Subject: Walking trainers for our rehabilitation wards

We buy for a group of public hospitals and are preparing a tender for a battery-driven walking trainer. It should raise a seated patient to standing, then support them while it drives along at their pace. One therapist should manage what now takes two or three. We expect to order 150 a year and can award up to €12,000 each.

Patients weigh up to 135 kg and are 1.55 to 1.85 m tall. They start on therapy stools 400 mm wide, on a level floor. The rise must be at least 400 mm, and a full rise may take 20 seconds at most. Walking speed must be adjustable up to 0.7 m/s.

The trainer must pass our 950 mm clear doorways. Loaded, it must climb and hold on the 1-in-12 ramps between departments. One person must be able to push it when it is dead, so keep it under 100 kg. Our workshops handle 24 V packs only and accept 560 W of motor rating at most on one machine. A charge must last four hours of sessions.

IEC 60601-1 applies. Where moving parts pass fixed ones within reach, leave more than 25 mm for a finger, or too little for one to enter. Patient and therapist each need a stop within reach. If power fails, the patient must come down safely by hand.

Everything is wiped with disinfectant daily. Our own technicians must be able to change fuses and battery with hand tools, without taking off the outer shell. Since the contract runs for years, motors, wheels and other wearing units should be catalogue items on standard fixings.

Kind regards,
Procurement, Medical Equipment

---

Axes: x forward, y to the patient's left, z up, from the floor under the drive axle.

**What the patient's weight asks**

1. **Load cases.** 135 kg is 1,324 N, or 662 N a side. The bad case is a patient who slumps to one side and puts all of it there. On a 1-in-12 ramp, patient and trainer (93 kg estimated) push back with 228 × 9.81 × 0.083 = 186 N.

**Standing up is not a straight line**

2. **Parallelogram arms.** A person who stands up moves forward as well as up. A telescopic column in the nose would go straight up, and with the patient 0.5 m behind it, its guides would carry 1,324 × 0.5 = 662 N m. Plain swinging arms would tilt the supports by the full 67° of travel. I use two 480 mm arms with a levelling link over each. The carriers stay level, rise 490 mm, and move 126 mm forward on the way to the normal walking height. They are separate, so no bar travels in front of the knees.

3. **One actuator on a short lever.** Two actuators would have to be kept in step, and would use up price and motor rating. One pushes down on a 145 mm lever on the torque tube that joins the arms. With the arms level, the patient asks 1,324 × 0.48 = 636 N m, or 4.4 kN; with the dead weight, about 5 kN of the rated 8 kN. A 100 mm lever would need about 7 kN. A 200 mm lever would need about 213 mm of stroke, and at 9 mm/s that takes 24 s. At 145 mm it is 155 mm and 17 s. The thread is self-locking, and a sprung T-handle lowers the patient by cable only while it is held.

4. **Sections in the lift.** All are S355 tube; the moduli allow for its round corners.
   - Arms, 50 × 20 × 2.5: 318 N m over 2,940 mm³ at the root bore gives 108 MPa, and 216 MPa with the patient on one side; dead weight and the links' thrust add about 20 MPa.
   - Torque tube, 50 × 40 × 3: 2,500 N × 273 mm over 5,690 mm³ gives 120 MPa with the arms level. Skew bending and torsion raise it to about 170 MPa with the arms 30° up and the patient on one side.
   - Head beam above the actuator, 50 × 50 × 3: 2,500 × 290 over 7,790 mm³ gives 93 MPa, 96 with torsion.

**A bay for a stool, inside a doorway**

5. **Fixed legs.** Spreading legs would let a wheelchair in, at the cost of two pivots and a drive. The brief asks for a 400 mm stool. A fixed U leaves 464 mm between the cover rims and measures 835 mm over the rail.

6. **Room for fingers and hands.** The arms pass the liners at 34.5 mm, the carriers' pins pass them at 26 mm, and the carriers pass the inner covers at 26 mm. Arm and link never close below about 35 mm. The toe covers are 240 mm high, and the lowest post stops 30 mm above them; it would pass covers of 297 mm at 14.5 mm. That leaves 16 mm over the castors' plungers, and the covers' band comes down in front of these, so that no finger gets to them from the well that holds the screws. The forearm supports point 14° inward: with the lift down the grips sink between the liners, and straight ones would leave only 48 mm for the hands. Now it is over 80 mm.

**Keeping the driven tyres loaded**

7. **Sprung drives, following castors.** Two driven wheels and four rigid castors make six contacts, and any hollow would unload a tyre. So each gearmotor sits on a trailing plate, with a spring behind the wheel. With a heavy patient on, the spring gives 22 mm × 13.7 N/mm = 301 N. Through 423/300 of leverage that is 425 N, and the drive's own weight brings the tyre to about 485 N. The rear castors stand on sprung plungers and carry no more than their springs' 84 N each until they reach their stops. Two tyres at an assumed friction of 0.6 hold 580 N against the ramp's 186 N.

8. **Wheel motors from the power limit.** After the 150 W actuator, 410 W is left: two 200 W gearmotors. The ramp needs 186 N × 0.1 m / 2 = 9.3 N m each, against 14 N m rated; the brakes hold 30 N m. At 120 rpm a 200 mm wheel runs 1.26 m/s, so 0.7 m/s is well inside. The 17 mm shaft sees 485 N × 23.5 mm at its shoulder, 24 MPa in bending, and about 60 MPa with the brake's torque. The trainer steers by the difference of the two speeds.

**Fitting the patient**

9. **The lift does most of the height setting.** It stops anywhere. The posts add 100 mm in steps of 25, and a second hole raises the bolsters another 25. The grips have four positions, 20 mm apart. Belt and thigh loops hang from eye bolts by hooks rated 180 kg each. A load cell between each post and its carrier measures the weight on that side; should it break, a headed pin hangs in a catch plate.

**Stops that need no processor**

10. **One chain.** The patient's stop is on the left grip, the therapist's on the deck. Both lie in series with the contactor coil and both brakes. A knob frees the brakes for pushing; switches on the brakes then open the same chain, so nothing drives while they are off.

**A shell at 150 a year**

11. **Formed ABS over a welded frame.** Injection tools for panels this size would weigh on the price at 150 sets. One-sided vacuum forming needs a cheap tool and 1.5 to 3° of draft. ABS 3 mm thick weighs 3.1 kg/m², against 7.9 for 1 mm steel, and is smooth to wipe. It carries none of the patient's weight: the rail's M8 screws clamp through steel sleeves to the side frames.

12. **Service from the bay.** The cowl is held by four screws and draws backward, baring the whole electronics tray. A panel over a 370 × 340 mm hatch gives quick access to the fuses and the battery plug. The battery tray drops to the floor and slides out under the cowl.

**Making**

- Frame, arms, links: sawn and drilled tube, laser-cut plate, welded in jigs; pivot seats reamed after welding; powder coated.
- Pins, bosses, hubs, plungers: turned bar.
- Side shells, liners, front rim: vacuum-formed. Front shell, cowl, strips: flat ABS bent hot.
- Inner covers and deck: 2 mm aluminium sheet.
- Control cases, bar corners: sintered PA12, which needs no tool.
- Forearm pads: moulded foam on plywood under imitation leather. Bolsters: moulded foam on an aluminium plate under polyurethane-coated cloth, its seam sealed.
- Belt: polyurethane-coated webbing with sealed seams, and a glued pad of closed-cell foam faced with the bolsters' cloth.
- Bought: actuator, gearmotors with brakes, wheels, M12 castors, load cells, 24 V 20 Ah battery, drivers, stops, buckles and hooks.

**Assembly**

1. Weld, ream and coat the frame; press in the bushes.
2. Fit springs, plungers, castors, motor plates, gearmotors and wheels.
3. Shim and pin the arms and links; add carriers, load cells and sockets; hang in the actuator.
4. Fit battery and electronics. Motor leads run in clips on the legs with slack for the springing; load-cell leads and grip cords follow the links.
5. Fit nose covers, crossbar, shells, liners and rail, then leg, toe and inner covers; deck and cowl last.
6. Fit posts, pads, bolsters, grips, upper bar and belt. Proof-load at 1.5 times the rated load.

**Check against the brief**

- 135 kg: met for the actuator, 5.2 kN of 8 at the most; missed for the arms. With the patient on one side they see about 236 MPa, and S355's tensile strength of 510 MPa is 2.2 times that, where IEC 60601-1 asks at least 2.5. They need a thicker wall or doubled roots; then the whole load path is to be tested by proof load.
- Patients 1.55 to 1.85 m: met. With armpits at 0.75 of height, 1.85 m needs 1,388 mm; the bolster's crest reaches 1,428 mm. The lift comes down for shorter patients.
- Rise 400 mm, 20 s: met by geometry, 490 mm in 17 s at rated speed; time under load to be tested.
- 0.7 m/s: met; the panel allows 0.8.
- Stool 400 mm: met; 464 mm between the rims, 447 mm between rear castors turned inward.
- Doorway 950 mm: met, 835 mm.
- Ramp: met on torque and brake; tyre grip to be tested.
- Under 100 kg: estimated 93 kg, to be weighed; pushing it by hand is to be tested.
- 24 V, 560 W: met, 550 W of motors.
- Four hours: 480 Wh allows 120 W on average; to be tested.
- 25 mm finger gap: met between the lowest post and the toe covers, 30 mm; not assured at the carriers. They have 26 mm as drawn, but the shims allow the welded widths 3 mm either way, 1.5 a side, which can leave 24.5. Liners and inner covers must stand further off, or the widths be held closer. The rest of IEC 60601-1 is to be tested.
- Two stops: met for the patient, and for a therapist in front or at the side; missed for one who walks behind the patient. Each forearm tube needs a further stop at its rear bend, in the same chain; its case, and a lead that follows the post's settings and the lift, have to be worked out.
- One therapist: not shown. The hand controls are on the patient's right grip only; belting and raising a weak patient alone is to be tried, and a control for the therapist worked out.
- Lowering by hand: provided, to be tested under load.
- Wiping: met for coated metal; open for ABS, which alcohol and some other disinfectants craze under strain. Formed and cemented samples must stand the wards' own agent, or the grade must change. Bolsters and belt have polyurethane-coated cloth and webbing, since bare cloth and felt would soak up the disinfectant, and the bolsters' cloth is glued on and can't be washed. How this coating and the forearm pads' imitation leather (the model still lists leather) stand the disinfectant is to be tested, and so is the coated straps' hold in their buckles.
- Fuses and battery: met without removing the outer shell.
- Catalogue units: met for motors, wheels, castors and bushes; missed for belt, pads, hand grips and springs, which are made to our drawings. Catalogue grips for 20 mm tube must replace ours. Catalogue springs of the same loads must replace ours, 301 N at 85 mm and 84 N at 55 mm; which stock sizes fit the room has to be worked out. Whether belt and pads may stay our own is a question to the buyer.
- €12,000: not costed; to be priced before the tender. One actuator, fixed legs, cut tube and formed sheet serve it.

Weak spot I accept: an adult wheelchair does not fit the bay.

Weak spots I do not accept: the slot in which the linkage runs is open. It needs a flexible, wipeable cover that follows the arms and keeps hands out; room for its folds has to be worked out. Tipping backward in mid-lift is estimated at about 8° with no weight on the feet, so lifts belong on level floors; this is to be tested. A tilt sensor on the control board blocks the lift from 2.5°: the empty frame leans 1.6° on its springs on a level floor, and shows at least 3.2° on a 1-in-12 ramp. The model below has no cover over the slot, no stops on the forearm tubes, no control for the therapist, no stronger arms, no wider gaps at the carriers and no catalogue springs or grips; all of them must be in it before release.

design.py (build123d, millimetres) builds the pieces and their assembly, and ends with product, the parts list, where each made piece names the folder of its shop programs. Part 1 of 6:

FILE: design.py
"""Mobile sit-to-stand and gait trainer. x is forward, y the patient's left, z up; the origin lies on the floor under the drive axle."""

import math
from collections import namedtuple
from functools import cache

from build123d import *


SIDES = RIGHT, LEFT = -1, 1
UP = (Align.CENTER, Align.CENTER, Align.MIN)
DOWN = (Align.CENTER, Align.CENTER, Align.MAX)
PITCH = {3: 0.5, 4: 0.7, 5: 0.8, 6: 1.0, 8: 1.25, 12: 1.75}  # ISO 261 coarse
CLEARANCE = {3: 3.4, 4: 4.5, 5: 5.5, 6: 6.6, 8: 9}  # ISO 273 medium
CLOSE_M8 = 8.4  # ISO 273 fine
COUNTERSINK_M4 = 9  # for ISO 10642
RIVET_NUTS = {4: (6, 10, 4.5), 5: (7, 11.9, 5.5), 6: (9, 13.9, 6.5)}  # hole, length, thread
CLINCH_HOLE = {3: 4.2, 4: 5.4}
EDGE = 0.5  # lead-in chamfer of bores and shaft ends
EDGE_BREAK = 0.3  # on cut edges that a hand meets, where the piece is too large to tumble


def sin(degrees):
    return math.sin(math.radians(degrees))


def cos(degrees):
    return math.cos(math.radians(degrees))


def tan(degrees):
    return math.tan(math.radians(degrees))


# ---------------------------------------------------------------- shell
WALL = 3  # ABS panels
SHELL_Y = 365  # outer face of the sides
LINER_Y = 334  # inner face of the liners; the lift passes them, and the inner covers, with over 25 mm for a finger (IEC 60601-1)
JOINT_Y = 349  # where shell and liner meet on the rim
JOINT_PLAY = 0.3  # each trimmed edge stands back from its seam
FLOOR_GAP = 30
SEAM_X = 307  # foot of the seam between side and front
LEAN = 2.5  # the seam and the front lean forward
RIM_Z = 876
RIM_R, LINER_R = 15, 8  # outer and inner edge of the rim
DRAFT = 3
HEEL_X = -248  # rear edge, at floor-gap height
KNEE_Z, KNEE_R = 515, 1800  # the rear edge flattens here
LOW_SLOPE, HIGH_SLOPE = 75.5, 66
SHOULDER_R = 210
LINER_LOW = 176  # the liner's lower edge, along the seam
BULGE_H, BULGE_TOP_R, BULGE_FOOT_R, BULGE_BLEND = 28, 102, 134, 28
RING_D, RING_W, RING_T = 174, 5, 2
NOSE_FLAT, CORNER_R, CORNER_A, NOSE_LAND = 45, 235, 70, 5  # the front in plan
NOSE_R = (SHELL_Y - CORNER_R * (1 - cos(CORNER_A)) - NOSE_LAND * sin(CORNER_A)) / cos(CORNER_A)
BROW_LOW, BROW_TOP = 740, 956  # the front rim, along the seam; its joint lies behind the rail
BROW_RISE_X, BROW_SLOPE, BROW_BLEND, BROW_DRAFT = 68, 41, 100, 1.5
BROW_WIDER = 15  # at the front than at the sides
BROW_PLUGS, BROW_PLUG_D = ((14, 840), (30, 878)), 10  # in the rim's inner wall: degrees round the corner, and height along the seam
LAP_H, LAP_BOND = 24, 0.05  # strip behind that joint
TRIM_Z, TRIM_H, TRIM_T, TRIM_START = 262, 14, 4, 8
BLOCK_L, BLOCK_W, BLOCK_HOLE, SKIRT_BLOCK_DEEP = 40, SHELL_Y - LINER_Y - 2 * WALL, 14, 45  # bonded mounting blocks
FRONT_BLOCK_Z = (195, 620)
RIM_BLOCK, HEEL_BLOCK, SKIRT_BLOCK = (250, 847), (-145, 245), (290, 130)
PLUG_AT, PLUG_D, PLUG_LIPS = (58, 809), 14, 4  # black plug in the liner
HEEL_CUT_D = 84  # lets the rear castor swivel
COWL_X, COWL_LOW, COWL_KNEE, COWL_SLOPE, COWL_R, COWL_W = 327, 130, 572, 53, 40, 462  # held by four screws, it draws back into the bay and bares all the electrics
DECK_Z, DECK_T, DECK_PLAY, DECK_LIP, DECK_LIP_SCREW = 755, 2, 2, 28, 17  # it lifts out inside the rim; the cowl lies on its lip
DECK_SCREW_Y, COWL_SCREW_Y, COWL_SCREW_Z = (-210, -80, 210), 100, 155
HATCH_Z, HATCH_OPENING, HATCH_PANEL, HATCH_SCREWS, HATCH_R = 370, (370, 340), (440, 372), (412, 310), 15  # to the fuses and the battery's plug
BAY_Y = 240  # half the walking bay
TOE_Y = LINER_Y - 1
TOE_LOW, TOE_TOP, TOE_FRONT, TOE_WELL = 104, 240, -112, -190  # with the lift down, the lowest post stops 30 above the top
TOE_PROFILE = ((-259, TOE_LOW), (-268, 170), (-246, TOE_TOP), (-150, TOE_TOP), (TOE_FRONT, 215), (TOE_FRONT, TOE_LOW))
TOE_R, TOE_OUTER_END = 30, -157
TOE_SCREW_X, TOE_SHELF_FROM = (-180, -130), -210
GUARD_FROM, GUARD_TO, GUARD_LOW, GUARD_TOP, GUARD_OUT, GUARD_T, GUARD_END = -110, 286, 138, 227, LINER_Y - 0.5, 2, 100  # leg covers
GUARD_NUT_X, GUARD_NUT_Z = (-160, -51, 51, 160), 148  # from the leg cover's middle
INNER_T, INNER_SEAM_X, INNER_LOW, INNER_STEP, INNER_TOP, INNER_PLAY = 2, 476, 60, (335, 510), 752, 1  # inner covers, between the patient and the linkage
INNER_BROW, INNER_BROW_RADII = ((330, 740), (215, 645), (110, 510), (-25, 450), (GUARD_FROM, 290)), (180, 200, 100, 100, 60)
COVER_RIM_W, COVER_RIM_T = 25, 6  # the ledge along their free edge; a knee that presses with 100 N moves it under 5 mm
INNER_SCREWS, NOSE_SCREWS, NOSE_COVER_FRONT = ((335, 680), (395, 705)), ((527, 670), (527, 722)), (566, 573)

# ---------------------------------------------------------------- rail
RAIL_D, RAIL_WALL = 25, 2
RAIL_Y, RAIL_Z = 405, 790
RAIL_END_X, RAIL_END_Z, RAIL_SLOPE, RAIL_R = -50, 386, 69, 120
RAIL_CORNER_R, RAIL_LAND = 268, 40  # straights between the bends, for the bender's clamp
STANDOFF_D, STANDOFF_L, STANDOFF_TAP = 14, 33, 18
STANDOFF_LOW_Z, STANDOFF_HIGH_X = 425, 296

# ---------------------------------------------------------------- chassis
PLATE, THICK_PLATE = 5, 8
LEG, LEG_WALL, LEG_Y, LEG_Z, LEG_FROM, LEG_TO = 40, 2.5, 286, 175, -253, 460
LEG_TOP, LEG_LOW, LEG_OUT = LEG_Z + LEG / 2, LEG_Z - LEG / 2, LEG_Y + LEG / 2
CROSS_X = 430
SPAR_W, SPAR_H, SPAR_WALL = BLOCK_W, 25, 1.5  # side frames
SPAR_Y = SHELL_Y - WALL - SPAR_W / 2
SPAR_SCREW_Z, POST_SCREW_Z = 620, 260
CRUSH_D, CRUSH_WALL, CRUSH_L = 12, 1.5, SPAR_W + WALL  # through frame and shell, so that the rail's screws clamp steel only
RAIL_HEAD_HOLE = 15.5  # their heads lie sunk in the liner, clear of the lift
ACCESS_D = 10  # passes the heads of the front's screws
BRACKET_W = 36
CHEEK_Y = LEG_OUT + PLATE / 2  # lapped on the leg's outer wall, and welded all round
CHEEK_OUTLINE = ((335, 160), (455, 160), (499, 330), (507, 728), (420, 728), (395, 400), (335, 220))
CHEEK_RADII = (8, 8, 100, 8, 25, 200, 100)
BEAM, BEAM_WALL, BEAM_X, BEAM_Z = 50, 3, 475, 695
LUG_Y, LUG_R, LUG_LOW, LUG_TOP, LUG_BACK = 16.25, 22, 677, 732, 458
DECK_POST_D = 14
DECK_POST_X = BEAM_X + (BEAM + DECK_POST_D) / 2
REAR_CASTOR_X, FRONT_CASTOR_Y, CASTOR_BOSS_D = -235, 225, 25
PLUNGER_D, PLUNGER_BUSH_D, PLUNGER_FLANGE_T, PLUNGER_DROP = 18, 20, 1, 22  # each rear castor follows the floor on a plunger; under a heavy patient it stands on its stop, as drawn
CASTOR_SPRING_WIRE, CASTOR_SPRING_D, CASTOR_SPRING_COILS, CASTOR_SPRING_FREE = 3, 36, 7, 81

# ---------------------------------------------------------------- drives
WHEEL_D, WHEEL_W, WHEEL_IN, WHEEL_WEB = 200, 45, 12, 8
AXLE_Z = WHEEL_D / 2
MOTOR_Y = 326  # the gearbox's mounting face
GEARBOX, GEARBOX_BOLTS, GEARBOX_PILOT = (124, 55, 76), (84, 48), 50
MOTOR_D, MOTOR_END, BRAKE_END, MOTOR_OFF = 66, 200, 255, 36
FREEWHEEL_X, FREEWHEEL_SWITCH = BRAKE_END - 20, (20, 10, 7)  # the brake's lever, and the switch that it opens
SHAFT_D, SHAFT_COLLAR_D, SHAFT_SHOULDER, SHAFT_END = 17, 22, 11, 49
KEY_W, KEY_L, KEY_SINK, KEYWAY_TO = 5, 25, 3, 10.8  # DIN 6885 A
HUB_D, HUB_L, HUB_FLANGE_D, HUB_FLANGE_AT, HUB_FLANGE_T, HUB_PCD = 34, 39, 78, 20, 10, 60
# Each motor plate is a trailing arm, sprung behind its wheel. The frame stands on the front castors and on these springs, so the patient's weight goes to the braked tyres:
# each bears 155 N in the empty trainer, whose frame stands 12 higher over the axle, and 485 N from 80 kg of patient on, as drawn. Braked, it holds 580 N, or a slope of 15 degrees.
SWING_PIVOT, SWING_T, SWING_H, SWING_END_R, SWING_WAIST_X, SWING_TAIL = (300, 75), 6, 72, 24, 110, 22
HORN_Z, HORN_R = 123, 15  # meets the outrigger when the wheel has risen 12
SPRING_Y, SPRING_WIRE, SPRING_D, SPRING_COILS, SPRING_FITTED, SPRING_FREE = 346.5, 3.6, 25, 12.5, 85, 107
SEAT_W, SEAT_L, SEAT_SLOT = 36, 28, (19, 15)  # the guide in this slot takes the tyre's side loads
GUIDE_D, GUIDE_WASHER_D, GUIDE_PLAY = 14, 24, 21  # the seat meets the washer when the wheel has dropped 15

# ---------------------------------------------------------------- lift
ARM_L, ARM_ANGLE, ARM_DOWN, ARM_UP = 480, 44, 55, 12
ARM_W, ARM_H, LINK_H, ARM_WALL, ARM_END, ARM_TAIL = 20, 50, 40, 2.5, 24, 72  # arms and links; the rated patient asks 115 MPa of the arms' roots
ARM_PIVOT, LINK_PIVOT = (83, 677), (128, 767)  # on the carriers; arm and link stay 35 apart at the least
ARM_ROOT, LINK_ROOT = ((x + ARM_L * cos(ARM_ANGLE), z - ARM_L * sin(ARM_ANGLE)) for x, z in (ARM_PIVOT, LINK_PIVOT))
TORQUE_W, TORQUE_H, TORQUE_WALL, TORQUE_X = 50, 40, 3, 43
LEVER_L, LEVER_ANGLE, LEVER_R, LEVER_RIM, LEVER_PLAY = 145, 8, 20, 12, 0.2
PIVOT_D, PIVOT_PLAY, PIVOT_HEAD_D, PIVOT_HEAD_T = 20, 0.04, 28, 3
PIN_BOSS_D, PIN_BOSS_L = 32, 8  # lengthens each pin's seat, and takes its set screw
BOSS_D, BOSS_L, BUSH_D, BUSH_FLANGE_T = 30, 27, 23, 1.5  # the bosses stand 3.5 out of the tubes, for a 2 mm fillet all round
SHIM_D, SHIM_T, END_PLAY = 28, 1.5, 0.3  # shims go from one side of a boss to the other, and take up 3 either way of the welded widths
CLEVIS_D, CLEVIS_HEAD_D, KEEPER_SCREW_R = 16, 36, 13.5  # a screw through the head keeps each actuator pin from turning
GROOVES, GROOVE_EDGE = {CLEVIS_D: (15.2, 1.1), PLUNGER_D: (17, 1.3), PIVOT_D: (19, 1.3)}, 1.5  # DIN 471: diameter, width
ACTUATOR_X, ACTUATOR_SHUT, ACTUATOR_EYE, ACTUATOR_EYE_R = 545, 315, 16.05, 16
LEVER_RAISED = LEVER_ANGLE + ARM_DOWN - ARM_ANGLE  # with the lift down; the actuator is then shut, so even its emergency lowering leaves room for a finger under the arms
ACTUATOR_PIN = ACTUATOR_X, ARM_ROOT[1] + LEVER_L * sin(LEVER_RAISED) + math.sqrt(ACTUATOR_SHUT ** 2 - (ARM_ROOT[0] + LEVER_L * cos(LEVER_RAISED) - ACTUATOR_X) ** 2)
ACTUATOR_TUBE_D, ACTUATOR_TUBE_END, ACTUATOR_ROD_D, ACTUATOR_MOTOR_D = 44, 280, 26, 66
CARRIER_Y, CARRIER_PLAY = 270, 0.5
CARRIER_SEAT_D, CARRIER_WELD = 25, 5  # the pins' heads lie flush in the carriers, and are bevelled this deep for their welds
LINK_DOME = 9  # the links end in domes about their pivots, which pass the load cells too closely for a finger
ARM_Y = CARRIER_Y + THICK_PLATE / 2 + CARRIER_PLAY + BUSH_FLANGE_T + BOSS_L / 2
CELL_X, CELL_Z, CELL_L, CELL_H, CELL_T, CELL_PAD, CELL_FOOT = 46, 761, 90, 44, 20, 2, 36  # load cells; the arms' ends pass 26 below
CELL_BOLT_X, CELL_BOLT_Z = (18, 36), 13
CARRIER_OUTLINE = ((CELL_X, 816), (CELL_X, 700), (85, 625), (168, 790), (100, 816))
CARRIER_RADII = (4, 30, 22, 24, 40)
# Should a cell break, a headed pin in the socket's lug hangs in the carrier's catch plate, which holds it every way. Until then nothing touches.
CATCH_Z, CATCH_H, CATCH_PIN_X, CATCH_SCREW_X, CATCH_ENDS = 800, 30, 26, (60, 78), (6, 94)
CATCH_PIN_D, CATCH_PLAY = 10, 1
CATCH_PIN_HEAD, CATCH_PIN_NECK, CATCH_PIN_THREAD = (16, 7), (6.2, 2), 13  # ISO 7379
CROSSBAR_AT, CROSSBAR_D, CROSSBAR_WALL = (430, 790), 22, 2
CROSSBAR_COLLAR_D, CROSSBAR_COLLAR_L = 32, 14
HOLDER_OUTLINE = ((540, 655), (540, 738), (475, 755), (450, 815), (412, 812), (361, 775), (305, 733), (235, 716), (235, 688), (400, 655))  # the crossbar's brackets
HOLDER_RADII, HOLDER_PLAY = (8, 12, 20, 18, 30, 60, 100, 10, 10, 60), 0.1

# ---------------------------------------------------------------- supports
POST_X, POST_Y, POST_D, POST_WALL, POST_LOW = -18, CARRIER_Y, 25, 4, 745
POST_TRAVEL, POST_STEP, POST_COPE = 50, 25, 7
POST_PLUG_D, POST_PLUG_L = POST_D - 2 * POST_WALL - 0.3, 53  # carries the stop screw's thread
SOCKET_D, SOCKET_WALL, SOCKET_LOW, SOCKET_TOP, SOCKET_LUG_TOP = 30, 2.3, 728, 888, 814
POST_PIN_Z, POST_PIN_D, POST_PIN_HOLE, STOP_SCREW_Z, SLOT_W = 856, 6, 6.2, 790, 9
FOREARM_Z, FOREARM_WALL, FOREARM_FRONT, FOREARM_CORNER, FOREARM_BEND, FOREARM_R, FOREARM_LOW = 1061, 2.2, 46, -200, 84, 50, 817
FOREARM_SCREW_UP = 45
TOE_IN = 14  # the forearms point inward, so that the grips stay over 80 from the liners when the lift is down
BUTTON_X, BUTTON_STEP, BUTTON_HOLES, BUTTON_HOLE = -38, 20, 4, 6.5
COLLAR_D, COLLAR_L, COLLAR_LIP, COLLAR_EDGE = 33, 22, 4, 2
GRIP_X, GRIP_TUBE_D, GRIP_TUBE_WALL, GRIP_TUBE_REAR, GRIP_TUBE_R, GRIP_TUBE_TOP = 194, 20, 2, -52, 36, 1205
GRIP_D, GRIP_LOW, GRIP_TOP = 32, 1097, 1180
BAR_CLIP_T, BAR_CLIP_R, BAR_CLIP_BORE, BAR_EYE, BAR_EYE_W = 12, 22, 20.25, (-18, -62), 38
CLIP_PIN_D, CLIP_PIN_L, BAR_BUTTON_DOWN, BAR_BUTTON_STAND = 4, 40, 3.3, 3
HAND_X, HAND_Y = POST_X + (GRIP_X - POST_X) * cos(TOE_IN), POST_Y - (GRIP_X - POST_X) * sin(TOE_IN)
BAR_X, BAR_Y, BAR_Z, BAR_D, BAR_WALL, BAR_SEAT = HAND_X + BAR_EYE[0], HAND_Y + BAR_EYE[1], 1210, 20, 2, 26
BAR_LEG, BAR_LEG_WALL, BAR_LEG_LOW, BAR_LEG_SEAT, BAR_CORNER, BAR_CORNER_H = 25, 1.5, 1068, 32, 31, 35
CASE_R, CASE_CENTRE, CASE_W, CASE_WALL, CASE_EDGE, CASE_SCREW, CASE_SLIT = 26, 18, 36, 2.5, 5, (17, 7), 0.8
CASE_BUTTON_Z, CASE_CORD, SWITCH_D, CASE_RING = 26, (12, 21), 12, (17.5, 1, 0.5)  # the ring: radius, width, depth
THUMB_ANGLE, THUMB_FLAT = 150, 1.1  # the thumb switch stands on the head's rear rim, above the thumb
STOP_CASE_H, STOP_CASE_R = 52, 8  # the patient's stop button, on the left grip
PAD_X, PAD_L, PAD_W, PAD_H, PAD_R, PAD_EDGE, PAD_TROUGH_R, PAD_TILT = -76, 170, 90, 58, 20, 11, 130, 3
PAD_PLATE, PAD_BOARD_T, PAD_SCREWS, COVER_T = (150, 76, 3), 12, (110, 52), 1
CLAMP_Z, CLAMP_T, CLAMP_W, CLAMP_R = 952, 20, 36, 5
STAY_X, STAY_Y, STAY_D, STAY_WALL = -35, 215, 22, 3  # the bolsters' posts
STAY_STEP = 25  # a second hole, for the tallest patients
SADDLE_FRONT, SADDLE_L, SADDLE_W, SADDLE_H, SADDLE_SEAT, SADDLE_BEVEL, SADDLE_EDGE = 20, 116, 34, 32, 26, 30, 2
SADDLE_PIN_Z, SADDLE_SCREW_X = (7, 19), (-28, -72)
BOLSTER_X, BOLSTER_Z, BOLSTER_W, BOLSTER_END, BOLSTER_END_R, BOLSTER_EDGE = -93, 1219, 64, (79, 53), 27, 24
BOLSTER_FLANK, BOLSTER_DIP, BOLSTER_PLATE = 40, 15, (120, 58, 8)

# ---------------------------------------------------------------- belt
BELT_X, BELT_Z, BELT_TILT = -165, 826, 15
BELT_L, BELT_W, BELT_H, BELT_R, BELT_PAD_T = 330, 372, 100, 120, 4
BINDING_H = 5  # piping along both edges
BELT_END = 45  # degrees round the front corners; two waist straps close it on hips of 850 to 1480
WAIST_W, WAIST_SEWN, WAIST_TAIL = 50, 10, 80  # the tail lies so many degrees round the corner
WEB_T, WEB_GAP, WEB_R, STRAP_W, STRAP_UP = 2, 0.2, 3, 40, 10
FOLD_ANGLE, FOLD_R, FOLD_LAP = 25, 10, 60  # each end of the lifting strap is folded round its ring, and box-stitched over this lap
DEE_WIRE, DEE_INSIDE, DEE_SIDE = 6, 41, 12
KEEPER_W, KEEPER_ANGLE, KEEPER_BEND, KEEPER_R = 20, 27, 30, 2
HANDLE_AT, HANDLE_W, HANDLE_OUT, HANDLE_FOOT, HANDLE_TOP, HANDLE_BEND, HANDLE_RADII = -52, 25, 24, 12, 46, 75, (4, 8)
HANGER_W, HANGER_DOWN, HANGER_FROM, HANGER_TO = 30, 33, -120, 130
LOOP_W, LOOP_LOW, LOOP_CORNERS, LOOP_R, LOOP_TAILS = 30, 497, (-243, -125), 16, (50, 100)  # straight webbing, which turns over at each lower corner
BUCKLE_FROM, LOOP_FROM, LOOP_LAP = 35, 75, 90  # below the hanger: the buckle's joint, and the loop's end; an adjusting strap is sewn on over the lap
BUCKLE_SIZES = {  # by strap: width, thickness, length, the socket's length, slot, bar, wall, mouth
    LOOP_W: (38, 12, 70, 42, 4, 6, 2.2, 8),
    WAIST_W: (57, 10, 78, 51, 4.6, 5, 1.8, 9),
}
HOOK_L, HOOK_WIRE, HOOK_WIDE, HOOK_EYE, HOOK_RIVET, HOOK_NOSE = 70, 7, 35, 10, 11.3, 38.5
EYE_DROP, EYE_INSIDE = 18, 20  # the eye bolts' rings: centre below the clamp, and bore

# ---------------------------------------------------------------- electrics
TRAY_T, TRAY_R = 2, 2
BATTERY, BATTERY_X, BATTERY_LOW = (176, 256, 88), 424, 63
BATTERY_PLUG, BATTERY_PLUG_AT = (22, 64, 12), (358, -60)
BATTERY_TRAY_Y, BATTERY_TRAY_FRONT, BATTERY_TRAY_RIM, BATTERY_EAR, BATTERY_SCREW_Y = 134, 516, 167, 36, 155
PANEL_W, PANEL_LOW, PANEL_TOP, PANEL_FLANGE, PANEL_FLANGE_TOP, PANEL_SCREW_Y = 420, 430, 712, 18, 660, (-170, -60, 60, 170)
BOARD_AT, BOARD, BOARD_HOLES, BOARD_LIFT = (105, 585), (150, 100, 1.6), (140, 90), 8
UNITS = {  # y and z on the tray, width, height, depth
    "Wheel driver": (-105, 590, 110, 80, 34),
    "Lift driver": (150, 475, 70, 50, 26),
    "Branch fuses": (60, 475, 48, 50, 26),
    "Contactor": (-20, 480, 50, 56, 42),
    "Fuse holder": (-135, 480, 64, 28, 26),
}
UNIT_EAR, UNIT_FOOT = 7, 3
DECK_FITTINGS = {"Stop button": (522, -115, 22), "Lowering": (535, -55, 16), "Freewheel": (525, -185, 12)}  # x, y, thread
SLOPE_FITTINGS = {"Main switch": (105, 0, 22), "Charging socket": (105, -200, 16)}  # up the cowl's slope, y, thread
DISPLAY_AT, DISPLAY_CUT, DISPLAY_RIM, DISPLAY_T, DISPLAY_DEEP = (110, -105), (62, 96), 7, 4, 22
RELEASE_D, RELEASE_DEEP, RELEASE_KNOB_D, RELEASE_RISE, RELEASE_TRAVEL = 12, 30, 25, 26, 15  # the freewheel knob stays where it is put
LOWERING_D, LOWERING_DEEP, LOWERING_BORE, LOWERING_BAR, LOWERING_RISE = 16, 52, 12.4, (50, 14, 10), 32  # the lowering handle springs back as soon as it is let go
LOWERING_SPRING_D, LOWERING_SPRING_WIRE, LOWERING_SPRING_FITTED = 11.5, 1.2, 44
BOARD_PLUGS = {"Left cell": (-52, -42), "Left motor": (-31, -42), "Lift sensor": (-11, -42), "Lift driver": (4, -42), "Right motor": (24, -42), "Right cell": (46, -42),
               "Controller": (-46, 42), "Grip stop": (-26, 42), "Stop button": (-14, 42), "Wheel driver": (2, 42), "Charger": (17, 42), "Contactor": (30, 42), "Supply": (50, 42),
               "Display": (-58, 12)}
CLIP_BORE, CLIP_BAND, CLIP_W, CLIP_SCREW = 12, 1.2, 10, 14  # P-clips for the cables
LEG_CLIP_X, PANEL_CLIP_Z, REAR_CLIP_Y, FRONT_CLIP_Y = 351, 522, (-195, 195), (-80, 150)
CORD_D, CORD_HOLE, CORD_FLATS, CORD_PANEL = 3.8, 8, 7.3, 1.6  # the controller's cord and its strain relief
LINK_CLIP_X = (100 - ARM_L, -110)  # the leads run along the links, in clips that open for their plugs


# ================================================================ features that many pieces share
def hole(at, along, d, depth, **how):
    """A hole from at, in the direction along. tap: d is a thread; ream: it is a fit; blind: the drill stops in the metal."""
    return dict(at=tuple(at), along=tuple(along), d=d, depth=depth, **how)


def nut_seat(at, along, d, wall):
    """Takes a countersunk rivet nut with the thread d."""
    return hole(at, along, RIVET_NUTS[d][0], wall, sink=RIVET_NUTS[d][0] + 2 * EDGE)


def drill(holes):
    for h in holes:
        with Locations(Plane(h["at"], z_dir=h["along"])):
            Cylinder(h["d"] / 2, h["depth"], align=UP, mode=Mode.SUBTRACT)
            if h.get("sink"):
                Cone(h["sink"] / 2, 0, h["sink"] / 2, align=UP, mode=Mode.SUBTRACT)
        if h.get("blind"):
            core, deep = core_of(h)
            with Locations(Plane(h["at"], z_dir=h["along"])):
                Cylinder(core / 2, deep, align=UP, mode=Mode.SUBTRACT)
            with Locations(Plane(h["at"], z_dir=h["along"]).offset(deep)):
                Cone(core / 2, 0, core / 2 / tan(59), align=UP, mode=Mode.SUBTRACT)


def core_of(h):
    """The drill's diameter and its depth at full diameter."""
    if not h.get("tap"):
        return h["d"], h["depth"]
    return round(h["d"] - PITCH[h["d"]] + 0.01, 1), h["depth"] + 3 * PITCH[h["d"]] * bool(h.get("blind"))


def outline(corners, radii):
    """A face through the corners, each rounded by its radius."""
    with BuildSketch(mode=Mode.PRIVATE) as face:
        turn = sum(a[0] * b[1] - b[0] * a[1] for a, b in zip(corners, (*corners[1:], corners[0])))
        Polygon(*(corners if turn > 0 else corners[::-1]), align=None)
        for corner, radius in zip(corners, radii):
            if radius:
                fillet(face.vertices().sort_by_distance((*corner, 0))[0], radius)
    return face.sketch


def box_tube(w, h, wall, start, end, bevels=(0, 0), holes=()):
    """Rectangular tube along x, w wide and h high, with bevelled ends."""
    with BuildPart(mode=Mode.PRIVATE) as tube:
        with BuildSketch(Plane.YZ.offset(start - h)):
            RectangleRounded(w, h, 2 * wall)
            RectangleRounded(w - 2 * wall, h - 2 * wall, wall, mode=Mode.SUBTRACT)
        extrude(amount=end - start + 2 * h)
        split(bisect_by=Plane((start, 0, 0), z_dir=(1, 0, -tan(bevels[0]))))
        split(bisect_by=Plane((end, 0, 0), z_dir=(-1, 0, tan(bevels[1]))))
        drill(holes)
    return tube.part


def round_tube(d, wall, length, holes=()):
    with BuildPart(mode=Mode.PRIVATE) as tube:
        with BuildSketch():
            Circle(d / 2)
            Circle(d / 2 - wall, mode=Mode.SUBTRACT)
        extrude(amount=length)
        drill(holes)
    return tube.part


def bent_tube(d, wall, run, holes=()):
    """run: start, heading, the side of the first bend, and moves ("feed", mm), ("bend", degrees, radius), ("turn", degrees)."""
    at, heading, toward = (Vector(v) for v in run[:3])
    first, path = Plane(at, z_dir=heading), []
    for move, amount, *radius in run[3]:
        if move == "feed":
            path.append(Edge.make_line(at, at + heading * amount))
        elif move == "turn":
            toward = toward * cos(amount) + heading.cross(toward) * sin(amount)
        else:
            path.append(Edge.make_tangent_arc(at, heading, at + (heading * sin(amount) + toward * (1 - cos(amount))) * radius[0]))
            heading, toward = heading * cos(amount) + toward * sin(amount), toward * cos(amount) - heading * sin(amount)
        at = path[-1] @ 1
    with BuildPart(mode=Mode.PRIVATE) as tube:
        with BuildSketch(first):
            Circle(d / 2)
            Circle(d / 2 - wall, mode=Mode.SUBTRACT)
        sweep(path=Wire(path))
        drill(holes)
    return tube.part


def ribbon(run, width):
    """Webbing that stands on edge. run: start and heading of its middle, and moves ("feed", mm), ("bend", degrees to the left, radius)."""
    start, heading, moves = Vector(run[0]), Vector(run[1]), run[2]
    with BuildPart(mode=Mode.PRIVATE) as strap:
        with BuildSketch():
            with BuildLine():
                ends = []
                for side in SIDES:
                    at, way = start + Vector(0, 0, 1).cross(heading) * side * WEB_T / 2, heading
                    ends.append(at)
                    for move, amount, *radius in moves:
                        edge = Line(at, at + way * amount) if move == "feed" else JernArc(at, way, radius[0] - math.copysign(WEB_T / 2, amount) * side, amount)
                        at, way = edge @ 1, edge % 1
                    ends.append(at)
                Line(*ends[::2])
                Line(*ends[1::2])
            make_face()
        extrude(amount=width / 2, both=True)
    return strap.part


def turned(profile, holes=()):
    """A body of revolution about z, through (radius, z) points."""
    with BuildPart(mode=Mode.PRIVATE) as part:
        with BuildSketch(Plane.XZ):
            Polygon(*profile, align=None)
        revolve(axis=Axis.Z)
        drill(holes)
    return part.part


def sleeve_profile(d, bore, length):
    r, b = d / 2, bore / 2
    return [(b + EDGE, 0), (r - EDGE, 0), (r, EDGE), (r, length - EDGE), (r - EDGE, length), (b + EDGE, length), (b, length - EDGE), (b, EDGE)]


def stud_profile(d, length):
    r = d / 2
    return [(0, 0), (r - EDGE, 0), (r, EDGE), (r, length - EDGE), (r - EDGE, length), (0, length)]


def plate(face, thickness, holes=()):
    """A flat piece, half on each side of z = 0."""
    with BuildPart(mode=Mode.PRIVATE) as part:
        extrude(face, amount=thickness / 2, both=True)
        drill(holes)
    return part.part


def through(points, d, thickness, **how):
    return [hole((x, y, thickness / 2), (0, 0, -1), d, thickness, **how) for x, y in points]


def grid(dx, dy):
    return [(i * dx / 2, j * dy / 2) for i in SIDES for j in SIDES]


def mirrored(piece):
    with BuildPart(mode=Mode.PRIVATE) as other:
        add(piece)
        mirror(about=Plane.XZ, mode=Mode.REPLACE)
    return other.part


# ================================================================ shell
# The shell's pieces have their origin at the foot of the seam, and z along the seam.
def leaned(x, z):
    x, z = x - SEAM_X, z - FLOOR_GAP
    return x * cos(LEAN) - z * sin(LEAN), x * sin(LEAN) + z * cos(LEAN)


def seam_x(z):
    return SEAM_X + (z - FLOOR_GAP) * tan(LEAN)


def rail_x(z):
    """The sloping run of the rail, and of the side frame behind it."""
    return RAIL_END_X + (z - RAIL_END_Z) / tan(RAIL_SLOPE)


RAIL_SCREWS = ((rail_x(STANDOFF_LOW_Z), STANDOFF_LOW_Z), (STANDOFF_HIGH_X, RAIL_Z))
LINER_SCREWS = (RIM_BLOCK, HEEL_BLOCK, (rail_x(SPAR_SCREW_Z), SPAR_SCREW_Z), (seam_x(POST_SCREW_Z) - SPAR_H / 2 / cos(LEAN), POST_SCREW_Z))
RUN_OUT = 40  # the forming tools run on past the trimmed edges
SKIRT, SIDE_SKIRT = 12, 30


def side_outline(inset, low):
    knee_x = HEEL_X + (KNEE_Z - FLOOR_GAP) / tan(LOW_SLOPE)
    far_x = seam_x(RIM_Z) + RUN_OUT
    corners = [(HEEL_X + (low - FLOOR_GAP) / tan(LOW_SLOPE), low), (far_x, low), (far_x, RIM_Z), (knee_x + (RIM_Z - KNEE_Z) / tan(HIGH_SLOPE), RIM_Z), (knee_x, KNEE_Z)]
    with BuildSketch(mode=Mode.PRIVATE) as face:
        add(outline([leaned(*c) for c in corners], (0, 0, 0, SHOULDER_R, KNEE_R)))
        offset(amount=-inset, kind=Kind.INTERSECTION)
    return face.sketch


def side_tray(inset, face_y, edge_r, low):
    """A drafted tray of the side's outline on the right, from beyond the rim's joint to its flat face."""
    way = math.copysign(1, face_y - JOINT_Y)
    depth = abs(face_y - JOINT_Y) - inset
    with BuildPart(mode=Mode.PRIVATE) as tray:
        for run in (-SIDE_SKIRT, depth):
            with BuildSketch(Plane.XZ.offset(JOINT_Y + way * run)):
                add(side_outline(inset + run * tan(DRAFT), low))
        loft(ruled=True)
        fillet(tray.faces().sort_by(Axis.Y)[0 if way > 0 else -1].edges(), edge_r - inset)
    return tray.part


@cache
def side_body(inset):
    x, z = leaned(0, AXLE_Z)
    shift = inset * tan(math.degrees(math.atan2(BULGE_H, BULGE_FOOT_R - BULGE_TOP_R)) / 2)
    base, top = SHELL_Y - inset, SHELL_Y + BULGE_H - inset
    toe = BULGE_FOOT_R + BULGE_BLEND
    corners = [(0, base - SKIRT), (toe, base - SKIRT), (toe, base), (BULGE_FOOT_R - shift, base), (BULGE_TOP_R - shift, top), (0, top)]
    with BuildPart(mode=Mode.PRIVATE) as body:
        add(side_tray(inset, SHELL_Y, RIM_R, AXLE_Z - toe - 2 * RIM_R))
        with BuildSketch(Plane((x, 0, z), x_dir=(0, 0, -1), z_dir=(-1, 0, 0))):
            add(outline(corners, (0, 0, 0, BULGE_BLEND + inset, BULGE_BLEND - inset, 0)))
        revolve(axis=Axis((x, 0, z), (0, 1, 0)))
    return body.part


@cache
def liner_body(inset):
    return side_tray(inset, LINER_Y, LINER_R, FLOOR_GAP + LINER_LOW - RUN_OUT)


def side_holes(points, face_y, d, side, **how):
    way = math.copysign(1, JOINT_Y - face_y)
    return [hole((x, side * face_y, z), (0, side * way, 0), d, WALL, **how) for x, z in (leaned(*p) for p in points)]


def shell_holes(side):
    x, z = leaned(HEEL_X - WALL, STEM_CASTOR_D / 2)
    return [*side_holes(RAIL_SCREWS, SHELL_Y, CRUSH_D + 1, side), hole((x, side * (LEG_Y + STEM_CASTOR_OFF), z), (1, 0, 0), HEEL_CUT_D, 2 * RIM_R)]


def liner_holes(side):
    return [*side_holes(RAIL_SCREWS, LINER_Y, RAIL_HEAD_HOLE, side), *side_holes(LINER_SCREWS[:2], LINER_Y, CLEARANCE[5], side),
            *side_holes(LINER_SCREWS[2:], LINER_Y, CLEARANCE[4], side, sink=COUNTERSINK_M4), *side_holes([PLUG_AT], LINER_Y, PLUG_D - PLUG_LIPS, side)]


@cache
def make_side_shell_right():
    with BuildPart() as shell:
        add(side_body(0))
        add(side_body(WALL), mode=Mode.SUBTRACT)
        with Locations((-JOINT_PLAY, -JOINT_Y - JOINT_PLAY, 0)):
            Box(RIM_Z, SHELL_Y, 2 * RIM_Z, align=(Align.MAX, Align.MAX, Align.MIN), mode=Mode.INTERSECT)
        drill(shell_holes(RIGHT))
    return shell.part


@cache
def make_side_shell_left():
    return mirrored(make_side_shell_right())


@cache
def make_liner_right():
    with BuildPart() as liner:
        add(liner_body(0))
        add(liner_body(WALL), mode=Mode.SUBTRACT)
        with Locations((-JOINT_PLAY, JOINT_PLAY - JOINT_Y, LINER_LOW)):
            Box(RIM_Z, SHELL_Y, RIM_Z, align=(Align.MAX, Align.MIN, Align.MIN), mode=Mode.INTERSECT)
        drill(liner_holes(RIGHT))
    return liner.part


@cache
def make_liner_left():
    return mirrored(make_liner_right())


def nose(inset, back):
    """The front in plan, inset from the outer face, closed at x = back."""
    with BuildSketch(mode=Mode.PRIVATE) as plan:
        with BuildLine():
            edge = Line((back, inset - SHELL_Y), (NOSE_FLAT, inset - SHELL_Y))
            start = edge @ 0
            for radius, angle, land in ((CORNER_R, CORNER_A, NOSE_LAND), (NOSE_R, 180 - 2 * CORNER_A, NOSE_LAND), (CORNER_R, CORNER_A, NOSE_FLAT - back)):
                edge = JernArc(edge @ 1, edge % 1, radius - inset, angle)
                edge = Line(edge @ 1, edge @ 1 + (edge % 1) * land)
            Line(edge @ 1, start)
        make_face()
    return plan.sketch


def nose_band(inset, thickness, back, height):
    with BuildPart(mode=Mode.PRIVATE) as band:
        with BuildSketch():
            add(nose(inset, back))
            add(nose(inset + thickness, back - 1), mode=Mode.SUBTRACT)
        extrude(amount=height)
    return band.part


@cache
def make_front_shell():
    with BuildPart() as front:
        add(nose_band(0, WALL, 0, BROW_LOW))
        split(bisect_by=Plane((0, 0, 0), z_dir=(-sin(LEAN), 0, cos(LEAN))))  # the lower edge is level
    return front.part


@cache
def brow_body(inset):
    """The front rim: a ridge that rises from the sides to the front."""
    low, high = BROW_LOW - SKIRT, BROW_TOP + SKIRT
    rim = leaned(seam_x(RIM_Z), RIM_Z)[1] - 1
    shift = inset * tan(BROW_SLOPE / 2)
    top_x = BROW_RISE_X + (BROW_TOP - rim) / tan(BROW_SLOPE)
    corners = [(-2 * RUN_OUT, low), (2 * SHELL_Y, low), (2 * SHELL_Y, BROW_TOP - inset), (top_x + shift, BROW_TOP - inset), (BROW_RISE_X + shift, rim - inset), (-2 * RUN_OUT, rim - inset)]
    with BuildPart(mode=Mode.PRIVATE) as body:
        for z in (low, high):
            with BuildSketch(Plane.XY.offset(z)):
                add(nose(inset + (z - BROW_LOW - LAP_H / 2) * tan(BROW_DRAFT), -RUN_OUT - (high - z) * tan(DRAFT)))
        loft(ruled=True)
        for z in (low, high):
            with BuildSketch(Plane.XY.offset(z)), Locations((-BROW_WIDER, 0)):
                add(nose(SHELL_Y - LINER_Y - inset - (z - BROW_LOW) * tan(BROW_DRAFT), -2 * RUN_OUT))
        loft(ruled=True, mode=Mode.SUBTRACT)
        with BuildSketch(Plane.XZ):
            add(outline(corners, (0, 0, 0, BROW_BLEND - inset, BROW_BLEND + inset, 0)))
        extrude(amount=2 * SHELL_Y, both=True, mode=Mode.INTERSECT)
        crest = [e for e in body.edges() if e.bounding_box().min.Z > rim - 2 * WALL and e.bounding_box().max.X > 0]
        for face_inset, back, radius in ((0, 0, RIM_R), (SHELL_Y - LINER_Y, BROW_WIDER, LINER_R)):
            wall = nose(face_inset, -SHELL_Y).wire()
            near = lambda e, t: wall.distance_to(((e @ t).X + back, (e @ t).Y, 0)) < RIM_R * 0.6
            fillet([e for e in crest if near(e, 0) and near(e, 1)], radius - inset)
    return body.part


def brow_hole(side, angle, z):
    """Square to the rim's inner wall."""
    r = CORNER_R - (SHELL_Y - LINER_Y) + (z - BROW_LOW) * tan(BROW_DRAFT)
    out = Vector(sin(angle), side * cos(angle), 0)
    at = Vector(NOSE_FLAT - BROW_WIDER, side * (SHELL_Y - CORNER_R), z) + out * r
    return hole(at - out * EDGE, out * cos(BROW_DRAFT) - Vector(0, 0, sin(BROW_DRAFT)), BROW_PLUG_D - PLUG_LIPS, WALL + 2 * EDGE)


BROW_HOLES = [brow_hole(s, *at) for s in SIDES for at in BROW_PLUGS]


@cache
def make_front_rim():
    with BuildPart() as rim:
        add(brow_body(0))
        add(brow_body(WALL), mode=Mode.SUBTRACT)
        with Locations((JOINT_PLAY, 0, BROW_LOW + JOINT_PLAY)):
            Box(RIM_Z, RIM_Z, RIM_Z, align=(Align.MIN, Align.CENTER, Align.MIN), mode=Mode.INTERSECT)
        drill(BROW_HOLES)
    return rim.part


@cache
def make_lap_strip():
    return nose_band(WALL + LAP_BOND, WALL, TRIM_START, LAP_H)


@cache
def make_trim_strip():
    return nose_band(-TRIM_T, TRIM_T, TRIM_START, TRIM_H)


@cache
def make_wheel_ring():
    with BuildSketch() as face:
        Circle(RING_D / 2)
        Circle(RING_D / 2 - RING_W, mode=Mode.SUBTRACT)
        with Locations((0, FLOOR_GAP + RING_W * 3 - AXLE_Z)):  # open at the shell's lower edge
            Rectangle(RING_D, RING_D, align=(Align.CENTER, Align.MAX), mode=Mode.SUBTRACT)
    return plate(face.sketch, RING_T)


BLOCK_HOLES = [hole((0, 0, 0), (0, 0, -1), 6, BLOCK_HOLE, blind=True)]  # takes an M5 insert


def mounting_block(deep):
    with BuildPart(mode=Mode.PRIVATE) as block:
        Box(BLOCK_L, BLOCK_W, deep, align=DOWN)
        drill(BLOCK_HOLES)
    return block.part


@cache
def make_shell_block():
    return mounting_block(BLOCK_W)


@cache
def make_skirt_block():
    return mounting_block(SKIRT_BLOCK_DEEP)


RAIL_RUN = (RAIL_Z - RAIL_END_Z) / sin(RAIL_SLOPE) - RAIL_R * tan(RAIL_SLOPE / 2)
RAIL_LEVEL = seam_x(RAIL_Z) + NOSE_FLAT - rail_x(RAIL_Z) - RAIL_R * tan(RAIL_SLOPE / 2)
RAIL_NOSE_R = (RAIL_Y - RAIL_CORNER_R * (1 - cos(CORNER_A)) - RAIL_LAND * sin(CORNER_A)) / cos(CORNER_A)
RAIL = ((RAIL_END_X, -RAIL_Y, RAIL_END_Z), (cos(RAIL_SLOPE), 0, sin(RAIL_SLOPE)), (sin(RAIL_SLOPE), 0, -cos(RAIL_SLOPE)), [
    ("feed", RAIL_RUN), ("bend", RAIL_SLOPE, RAIL_R), ("feed", RAIL_LEVEL), ("turn", 90),
    ("bend", CORNER_A, RAIL_CORNER_R), ("feed", RAIL_LAND), ("bend", 180 - 2 * CORNER_A, RAIL_NOSE_R), ("feed", RAIL_LAND), ("bend", CORNER_A, RAIL_CORNER_R),
    ("feed", RAIL_LEVEL), ("turn", -90), ("bend", RAIL_SLOPE, RAIL_R), ("feed", RAIL_RUN)])
RAIL_HOLES = [hole((x, s * (RAIL_Y - RAIL_D / 2), z), (0, s, 0), STANDOFF_D, RAIL_D / 3) for s in SIDES for x, z in RAIL_SCREWS]


@cache
def make_rail():
    return bent_tube(RAIL_D, RAIL_WALL, RAIL, RAIL_HOLES)


STANDOFF_HOLES = [hole((0, 0, STANDOFF_L), (0, 0, -1), 8, STANDOFF_TAP, tap=True, blind=True)]


@cache
def make_rail_standoff():
    return turned(stud_profile(STANDOFF_D, STANDOFF_L), STANDOFF_HOLES)


COWL_TOP_X = COWL_X + (DECK_Z - COWL_KNEE) / tan(COWL_SLOPE)
SLOPE = Plane((COWL_X, 0, COWL_KNEE), x_dir=(cos(COWL_SLOPE), 0, sin(COWL_SLOPE)), z_dir=(-sin(COWL_SLOPE), 0, cos(COWL_SLOPE)))
COWL_FACE_HOLES = [*((COWL_SCREW_Z, s * COWL_SCREW_Y, CLEARANCE[4]) for s in SIDES), *((HATCH_Z + z, y, CLEARANCE[5]) for y, z in grid(*HATCH_SCREWS))]  # z, y, diameter
SLOPE_L = (DECK_Z - COWL_KNEE) / sin(COWL_SLOPE)
DECK_REAR, LIP_TOP = COWL_TOP_X + WALL / sin(COWL_SLOPE), SLOPE_L + WALL / tan(COWL_SLOPE)  # the corner of deck and lip: along x, and up the slope
LIP_SCREWS = [(LIP_TOP - DECK_LIP_SCREW, s * COWL_SCREW_Y) for s in SIDES]
COWL_SLOPE_HOLES = [*((up, y, d + 0.3) for up, y, d in SLOPE_FITTINGS.values()), *((up, y, CLEARANCE[4]) for up, y in LIP_SCREWS)]
DECK_HOLES = [*((DECK_POST_X, y, CLEARANCE[5]) for y in DECK_SCREW_Y), *((x, y, d + 0.3) for x, y, d in DECK_FITTINGS.values())]
LIP_SEATS = [hole(SLOPE.from_local_coords((up, y, -WALL)), -SLOPE.z_dir, CLINCH_HOLE[4], DECK_T) for up, y in LIP_SCREWS]


def on_slope(up, under):
    """x and z of a point behind the cowl's slope."""
    at = SLOPE.from_local_coords((up, 0, -under))
    return at.X, at.Z


def deck_plan():
    with BuildSketch(mode=Mode.PRIVATE) as plan:
        with Locations((seam_x(DECK_Z) - BROW_WIDER, 0)):
            add(nose(SHELL_Y - LINER_Y + DECK_PLAY, 0))
        Rectangle(4 * COWL_W, COWL_W, mode=Mode.INTERSECT)
    return plan.sketch


@cache
def make_deck():
    t, low = DECK_T, LIP_TOP - DECK_LIP
    corners = [on_slope(low, WALL), (DECK_REAR, DECK_Z), (2 * COWL_W, DECK_Z), (2 * COWL_W, DECK_Z - t), (DECK_REAR + t * tan(COWL_SLOPE / 2), DECK_Z - t), on_slope(low, WALL + t)]
    with BuildPart() as deck:
        with BuildSketch(Plane.XZ):
            add(outline(corners, (0, 2 * t, 0, 0, t, 0)))
        extrude(amount=COWL_W, both=True)
        extrude(deck_plan(), amount=2 * DECK_Z, mode=Mode.INTERSECT)
        drill([*(hole((x, y, DECK_Z), (0, 0, -1), d, t) for x, y, d in DECK_HOLES), *LIP_SEATS])
    return deck.part


@cache
def make_cowl():
    corners = [(COWL_X, COWL_LOW), (COWL_X, COWL_KNEE), on_slope(SLOPE_L, 0), on_slope(SLOPE_L, WALL), (COWL_X + WALL, COWL_KNEE - WALL * tan((90 - COWL_SLOPE) / 2)), (COWL_X + WALL, COWL_LOW)]
    with BuildPart() as cowl:
        with BuildSketch(Plane.XZ):
            add(outline(corners, (0, COWL_R, 0, 0, COWL_R - WALL, 0)))
        extrude(amount=COWL_W / 2, both=True)
        with BuildSketch(Plane.YZ.offset(COWL_X)):
            with Locations((0, HATCH_Z)):
                RectangleRounded(*HATCH_OPENING, HATCH_R)
        extrude(amount=WALL, mode=Mode.SUBTRACT)
        with BuildSketch(SLOPE):
            with Locations(DISPLAY_AT):
                Rectangle(*DISPLAY_CUT)
        extrude(amount=-WALL, mode=Mode.SUBTRACT)
        drill([*(hole((COWL_X, y, z), (1, 0, 0), d, WALL) for z, y, d in COWL_FACE_HOLES),
               *(hole(SLOPE.from_local_coords((up, y)), -SLOPE.z_dir, d, WALL) for up, y, d in COWL_SLOPE_HOLES)])
    return cowl.part


@cache
def make_service_panel():
    with BuildSketch() as face:
        RectangleRounded(*HATCH_PANEL, HATCH_R)
    return plate(face.sketch, WALL, through(grid(*HATCH_SCREWS), CLEARANCE[5], WALL))


GUARD_L, GUARD_X = GUARD_TO - GUARD_FROM, (GUARD_FROM + GUARD_TO) / 2
SKIRT_SCREWS = [(GUARD_X + x, GUARD_NUT_Z) for x in GUARD_NUT_X]

def side_cover(corners, radii, screws):
    """The inner cover and the nose cover meet round the head beam."""
    with BuildSketch(mode=Mode.PRIVATE) as face:
        add(outline(corners, radii))
        with Locations((BEAM_X, BEAM_Z)):
            Rectangle(BEAM + 2 * INNER_PLAY, BEAM + 2 * INNER_PLAY, mode=Mode.SUBTRACT)
    return plate(face.sketch, INNER_T, through(screws, CLEARANCE[4], INNER_T))


INNER_FRONT = INNER_SEAM_X - JOINT_PLAY


@cache
def make_inner_cover():
    x, z = INNER_STEP
    corners = [(GUARD_FROM, INNER_LOW), (x, INNER_LOW), (x, z), (INNER_FRONT, z), (INNER_FRONT, INNER_TOP), *INNER_BROW]
    return side_cover(corners, (TOE_R, HATCH_R, HATCH_R, 0, 0, *INNER_BROW_RADII), [*INNER_SCREWS, *SKIRT_SCREWS])


@cache
def make_cover_rim():
    """Bonded along the inner cover's free edge, on the patient's side, from its foot to the crossbar's bracket."""
    low = INNER_LOW + TOE_R
    whole = outline([(GUARD_FROM, 0), (INNER_FRONT, 0), (INNER_FRONT, INNER_TOP), *INNER_BROW], (0, 0, 0, *INNER_BROW_RADII))
    with BuildSketch(mode=Mode.PRIVATE) as field:
        add(whole)
        offset(amount=-COVER_RIM_W, kind=Kind.INTERSECTION)
    with BuildSketch() as face:
        add(whole)
        add(field.sketch, mode=Mode.SUBTRACT)
        with Locations((INNER_FRONT - COVER_RIM_W - INNER_PLAY, low)):
            Rectangle(RIM_Z, RIM_Z, align=(Align.MAX, Align.MIN), mode=Mode.INTERSECT)
        fillet(face.vertices().group_by(Axis.Y)[0] + face.vertices().group_by(Axis.X)[-1], COVER_RIM_T)
    return plate(face.sketch, COVER_RIM_T)


@cache
def make_nose_cover():
    z, seam, (low_x, top_x) = INNER_STEP[1], INNER_SEAM_X + JOINT_PLAY, NOSE_COVER_FRONT
    return side_cover([(seam, z), (low_x, z), (top_x, INNER_TOP), (seam, INNER_TOP)], (0, HATCH_R, 0, 0), NOSE_SCREWS)


# A toe cover stands over each rear castor: two cheeks, a band and a shelf. The band comes down to the shelf, and keeps fingers in the screws' well from the plunger.
TOE_W = TOE_Y - BAY_Y - 2 * WALL
TOE_MIDDLE = (BAY_Y + TOE_Y) / 2
TOE_BAND = (*TOE_PROFILE[:3], (TOE_WELL, TOE_TOP), (TOE_WELL, LEG_TOP + WALL))


def toe_outline():
    return outline(TOE_PROFILE, (0, TOE_R, TOE_R, TOE_R, TOE_R, 0))


@cache
def make_toe_cheek_inner():
    return plate(toe_outline(), WALL)


@cache
def make_toe_cheek_outer():
    with BuildSketch() as face:
        add(toe_outline())
        split(bisect_by=Plane.YZ.offset(TOE_OUTER_END), keep=Keep.BOTTOM)  # it ends behind the outrigger
    return plate(face.sketch, WALL)


@cache
def make_toe_band():
    with BuildSketch() as face:
        with BuildLine():
            FilletPolyline(*TOE_BAND, radius=TOE_R)
            offset(amount=WALL, side=Side.RIGHT)
        make_face()
    return plate(face.sketch, TOE_W)


@cache
def make_toe_shelf():
    with BuildSketch() as face:
        with Locations((TOE_SHELF_FROM, 0)):
            Rectangle(TOE_FRONT - TOE_SHELF_FROM, TOE_W, align=(Align.MIN, Align.CENTER))
    return plate(face.sketch, WALL, through([(x, LEG_Y - TOE_MIDDLE) for x in TOE_SCREW_X], CLEARANCE[5], WALL))


GUARD_HOLES = [hole((s * (GUARD_L / 2 - GUARD_END), ARM_Y, LEG_TOP), (0, 0, 1), CLEARANCE[6], GUARD_T) for s in SIDES]
GUARD_SEATS = [hole((x, BAY_Y, GUARD_NUT_Z), (0, 1, 0), CLINCH_HOLE[4], GUARD_T) for x in GUARD_NUT_X]


@cache
def make_leg_cover():
    t, r, out = GUARD_T, GUARD_T, GUARD_OUT
    corners = [(BAY_Y, GUARD_LOW), (BAY_Y + t, GUARD_LOW), (BAY_Y + t, LEG_TOP), (out, LEG_TOP), (out, GUARD_TOP), (out - t, GUARD_TOP), (out - t, LEG_TOP + t), (BAY_Y, LEG_TOP + t)]
    with BuildPart() as cover:
        with BuildSketch(Plane.YZ):
            add(outline(corners, (0, 0, r, r + t, 0, 0, r, r + t)))
        extrude(amount=GUARD_L / 2, both=True)
        drill(GUARD_HOLES + GUARD_SEATS)
    return cover.part


# ================================================================ chassis
REAR_OUTRIGGER_X = rail_x(LEG_TOP)
FRONT_OUTRIGGER_X = seam_x(LEG_TOP) - SPAR_H / 2 / cos(LEAN)
SPRING_X = REAR_OUTRIGGER_X
GUARD_SCREW_X = (GUARD_FROM + GUARD_END, GUARD_TO - GUARD_END)


def leg_holes(side):
    return [hole((REAR_CASTOR_X, 0, -LEG / 2), (0, 0, 1), CASTOR_BOSS_D, LEG),
            *(nut_seat((x, 0, LEG / 2), (0, 0, -1), 5, LEG_WALL) for x in TOE_SCREW_X),
            *(nut_seat((x, side * (ARM_Y - LEG_Y), LEG / 2), (0, 0, -1), 6, LEG_WALL) for x in GUARD_SCREW_X),
            nut_seat((LEG_CLIP_X - CLIP_SCREW, -side * LEG / 2, 0), (0, side, 0), 4, LEG_WALL)]


@cache
def make_leg_right():
    return box_tube(LEG, LEG, LEG_WALL, LEG_FROM, LEG_TO, holes=leg_holes(RIGHT))


@cache
def make_leg_left():
    return mirrored(make_leg_right())


CROSS_HALF = LEG_Y - LEG / 2
CROSS_HOLES = [*(hole((s * FRONT_CASTOR_Y, 0, LEG / 2), (0, 0, -1), CASTOR_BOSS_D, LEG) for s in SIDES),
               *(nut_seat((s * BATTERY_SCREW_Y, 0, -LEG / 2), (0, 0, 1), 6, LEG_WALL) for s in SIDES)]


@cache
def make_cross_tube():
    return box_tube(LEG, LEG, LEG_WALL, -CROSS_HALF, CROSS_HALF, holes=CROSS_HOLES)


OUTRIGGER_L = SHELL_Y - WALL - LEG_OUT
OUTRIGGER_Y = LEG_OUT + OUTRIGGER_L / 2


@cache
def make_outrigger():
    return box_tube(LEG, LEG, LEG_WALL, -OUTRIGGER_L / 2, OUTRIGGER_L / 2)


GUIDE_SEAT = [hole((SPRING_Y - OUTRIGGER_Y, 0, LEG / 2), (0, 0, -1), GUIDE_D, LEG)]


@cache
def make_spring_outrigger():
    return box_tube(LEG, LEG, LEG_WALL, -OUTRIGGER_L / 2, OUTRIGGER_L / 2, holes=GUIDE_SEAT)
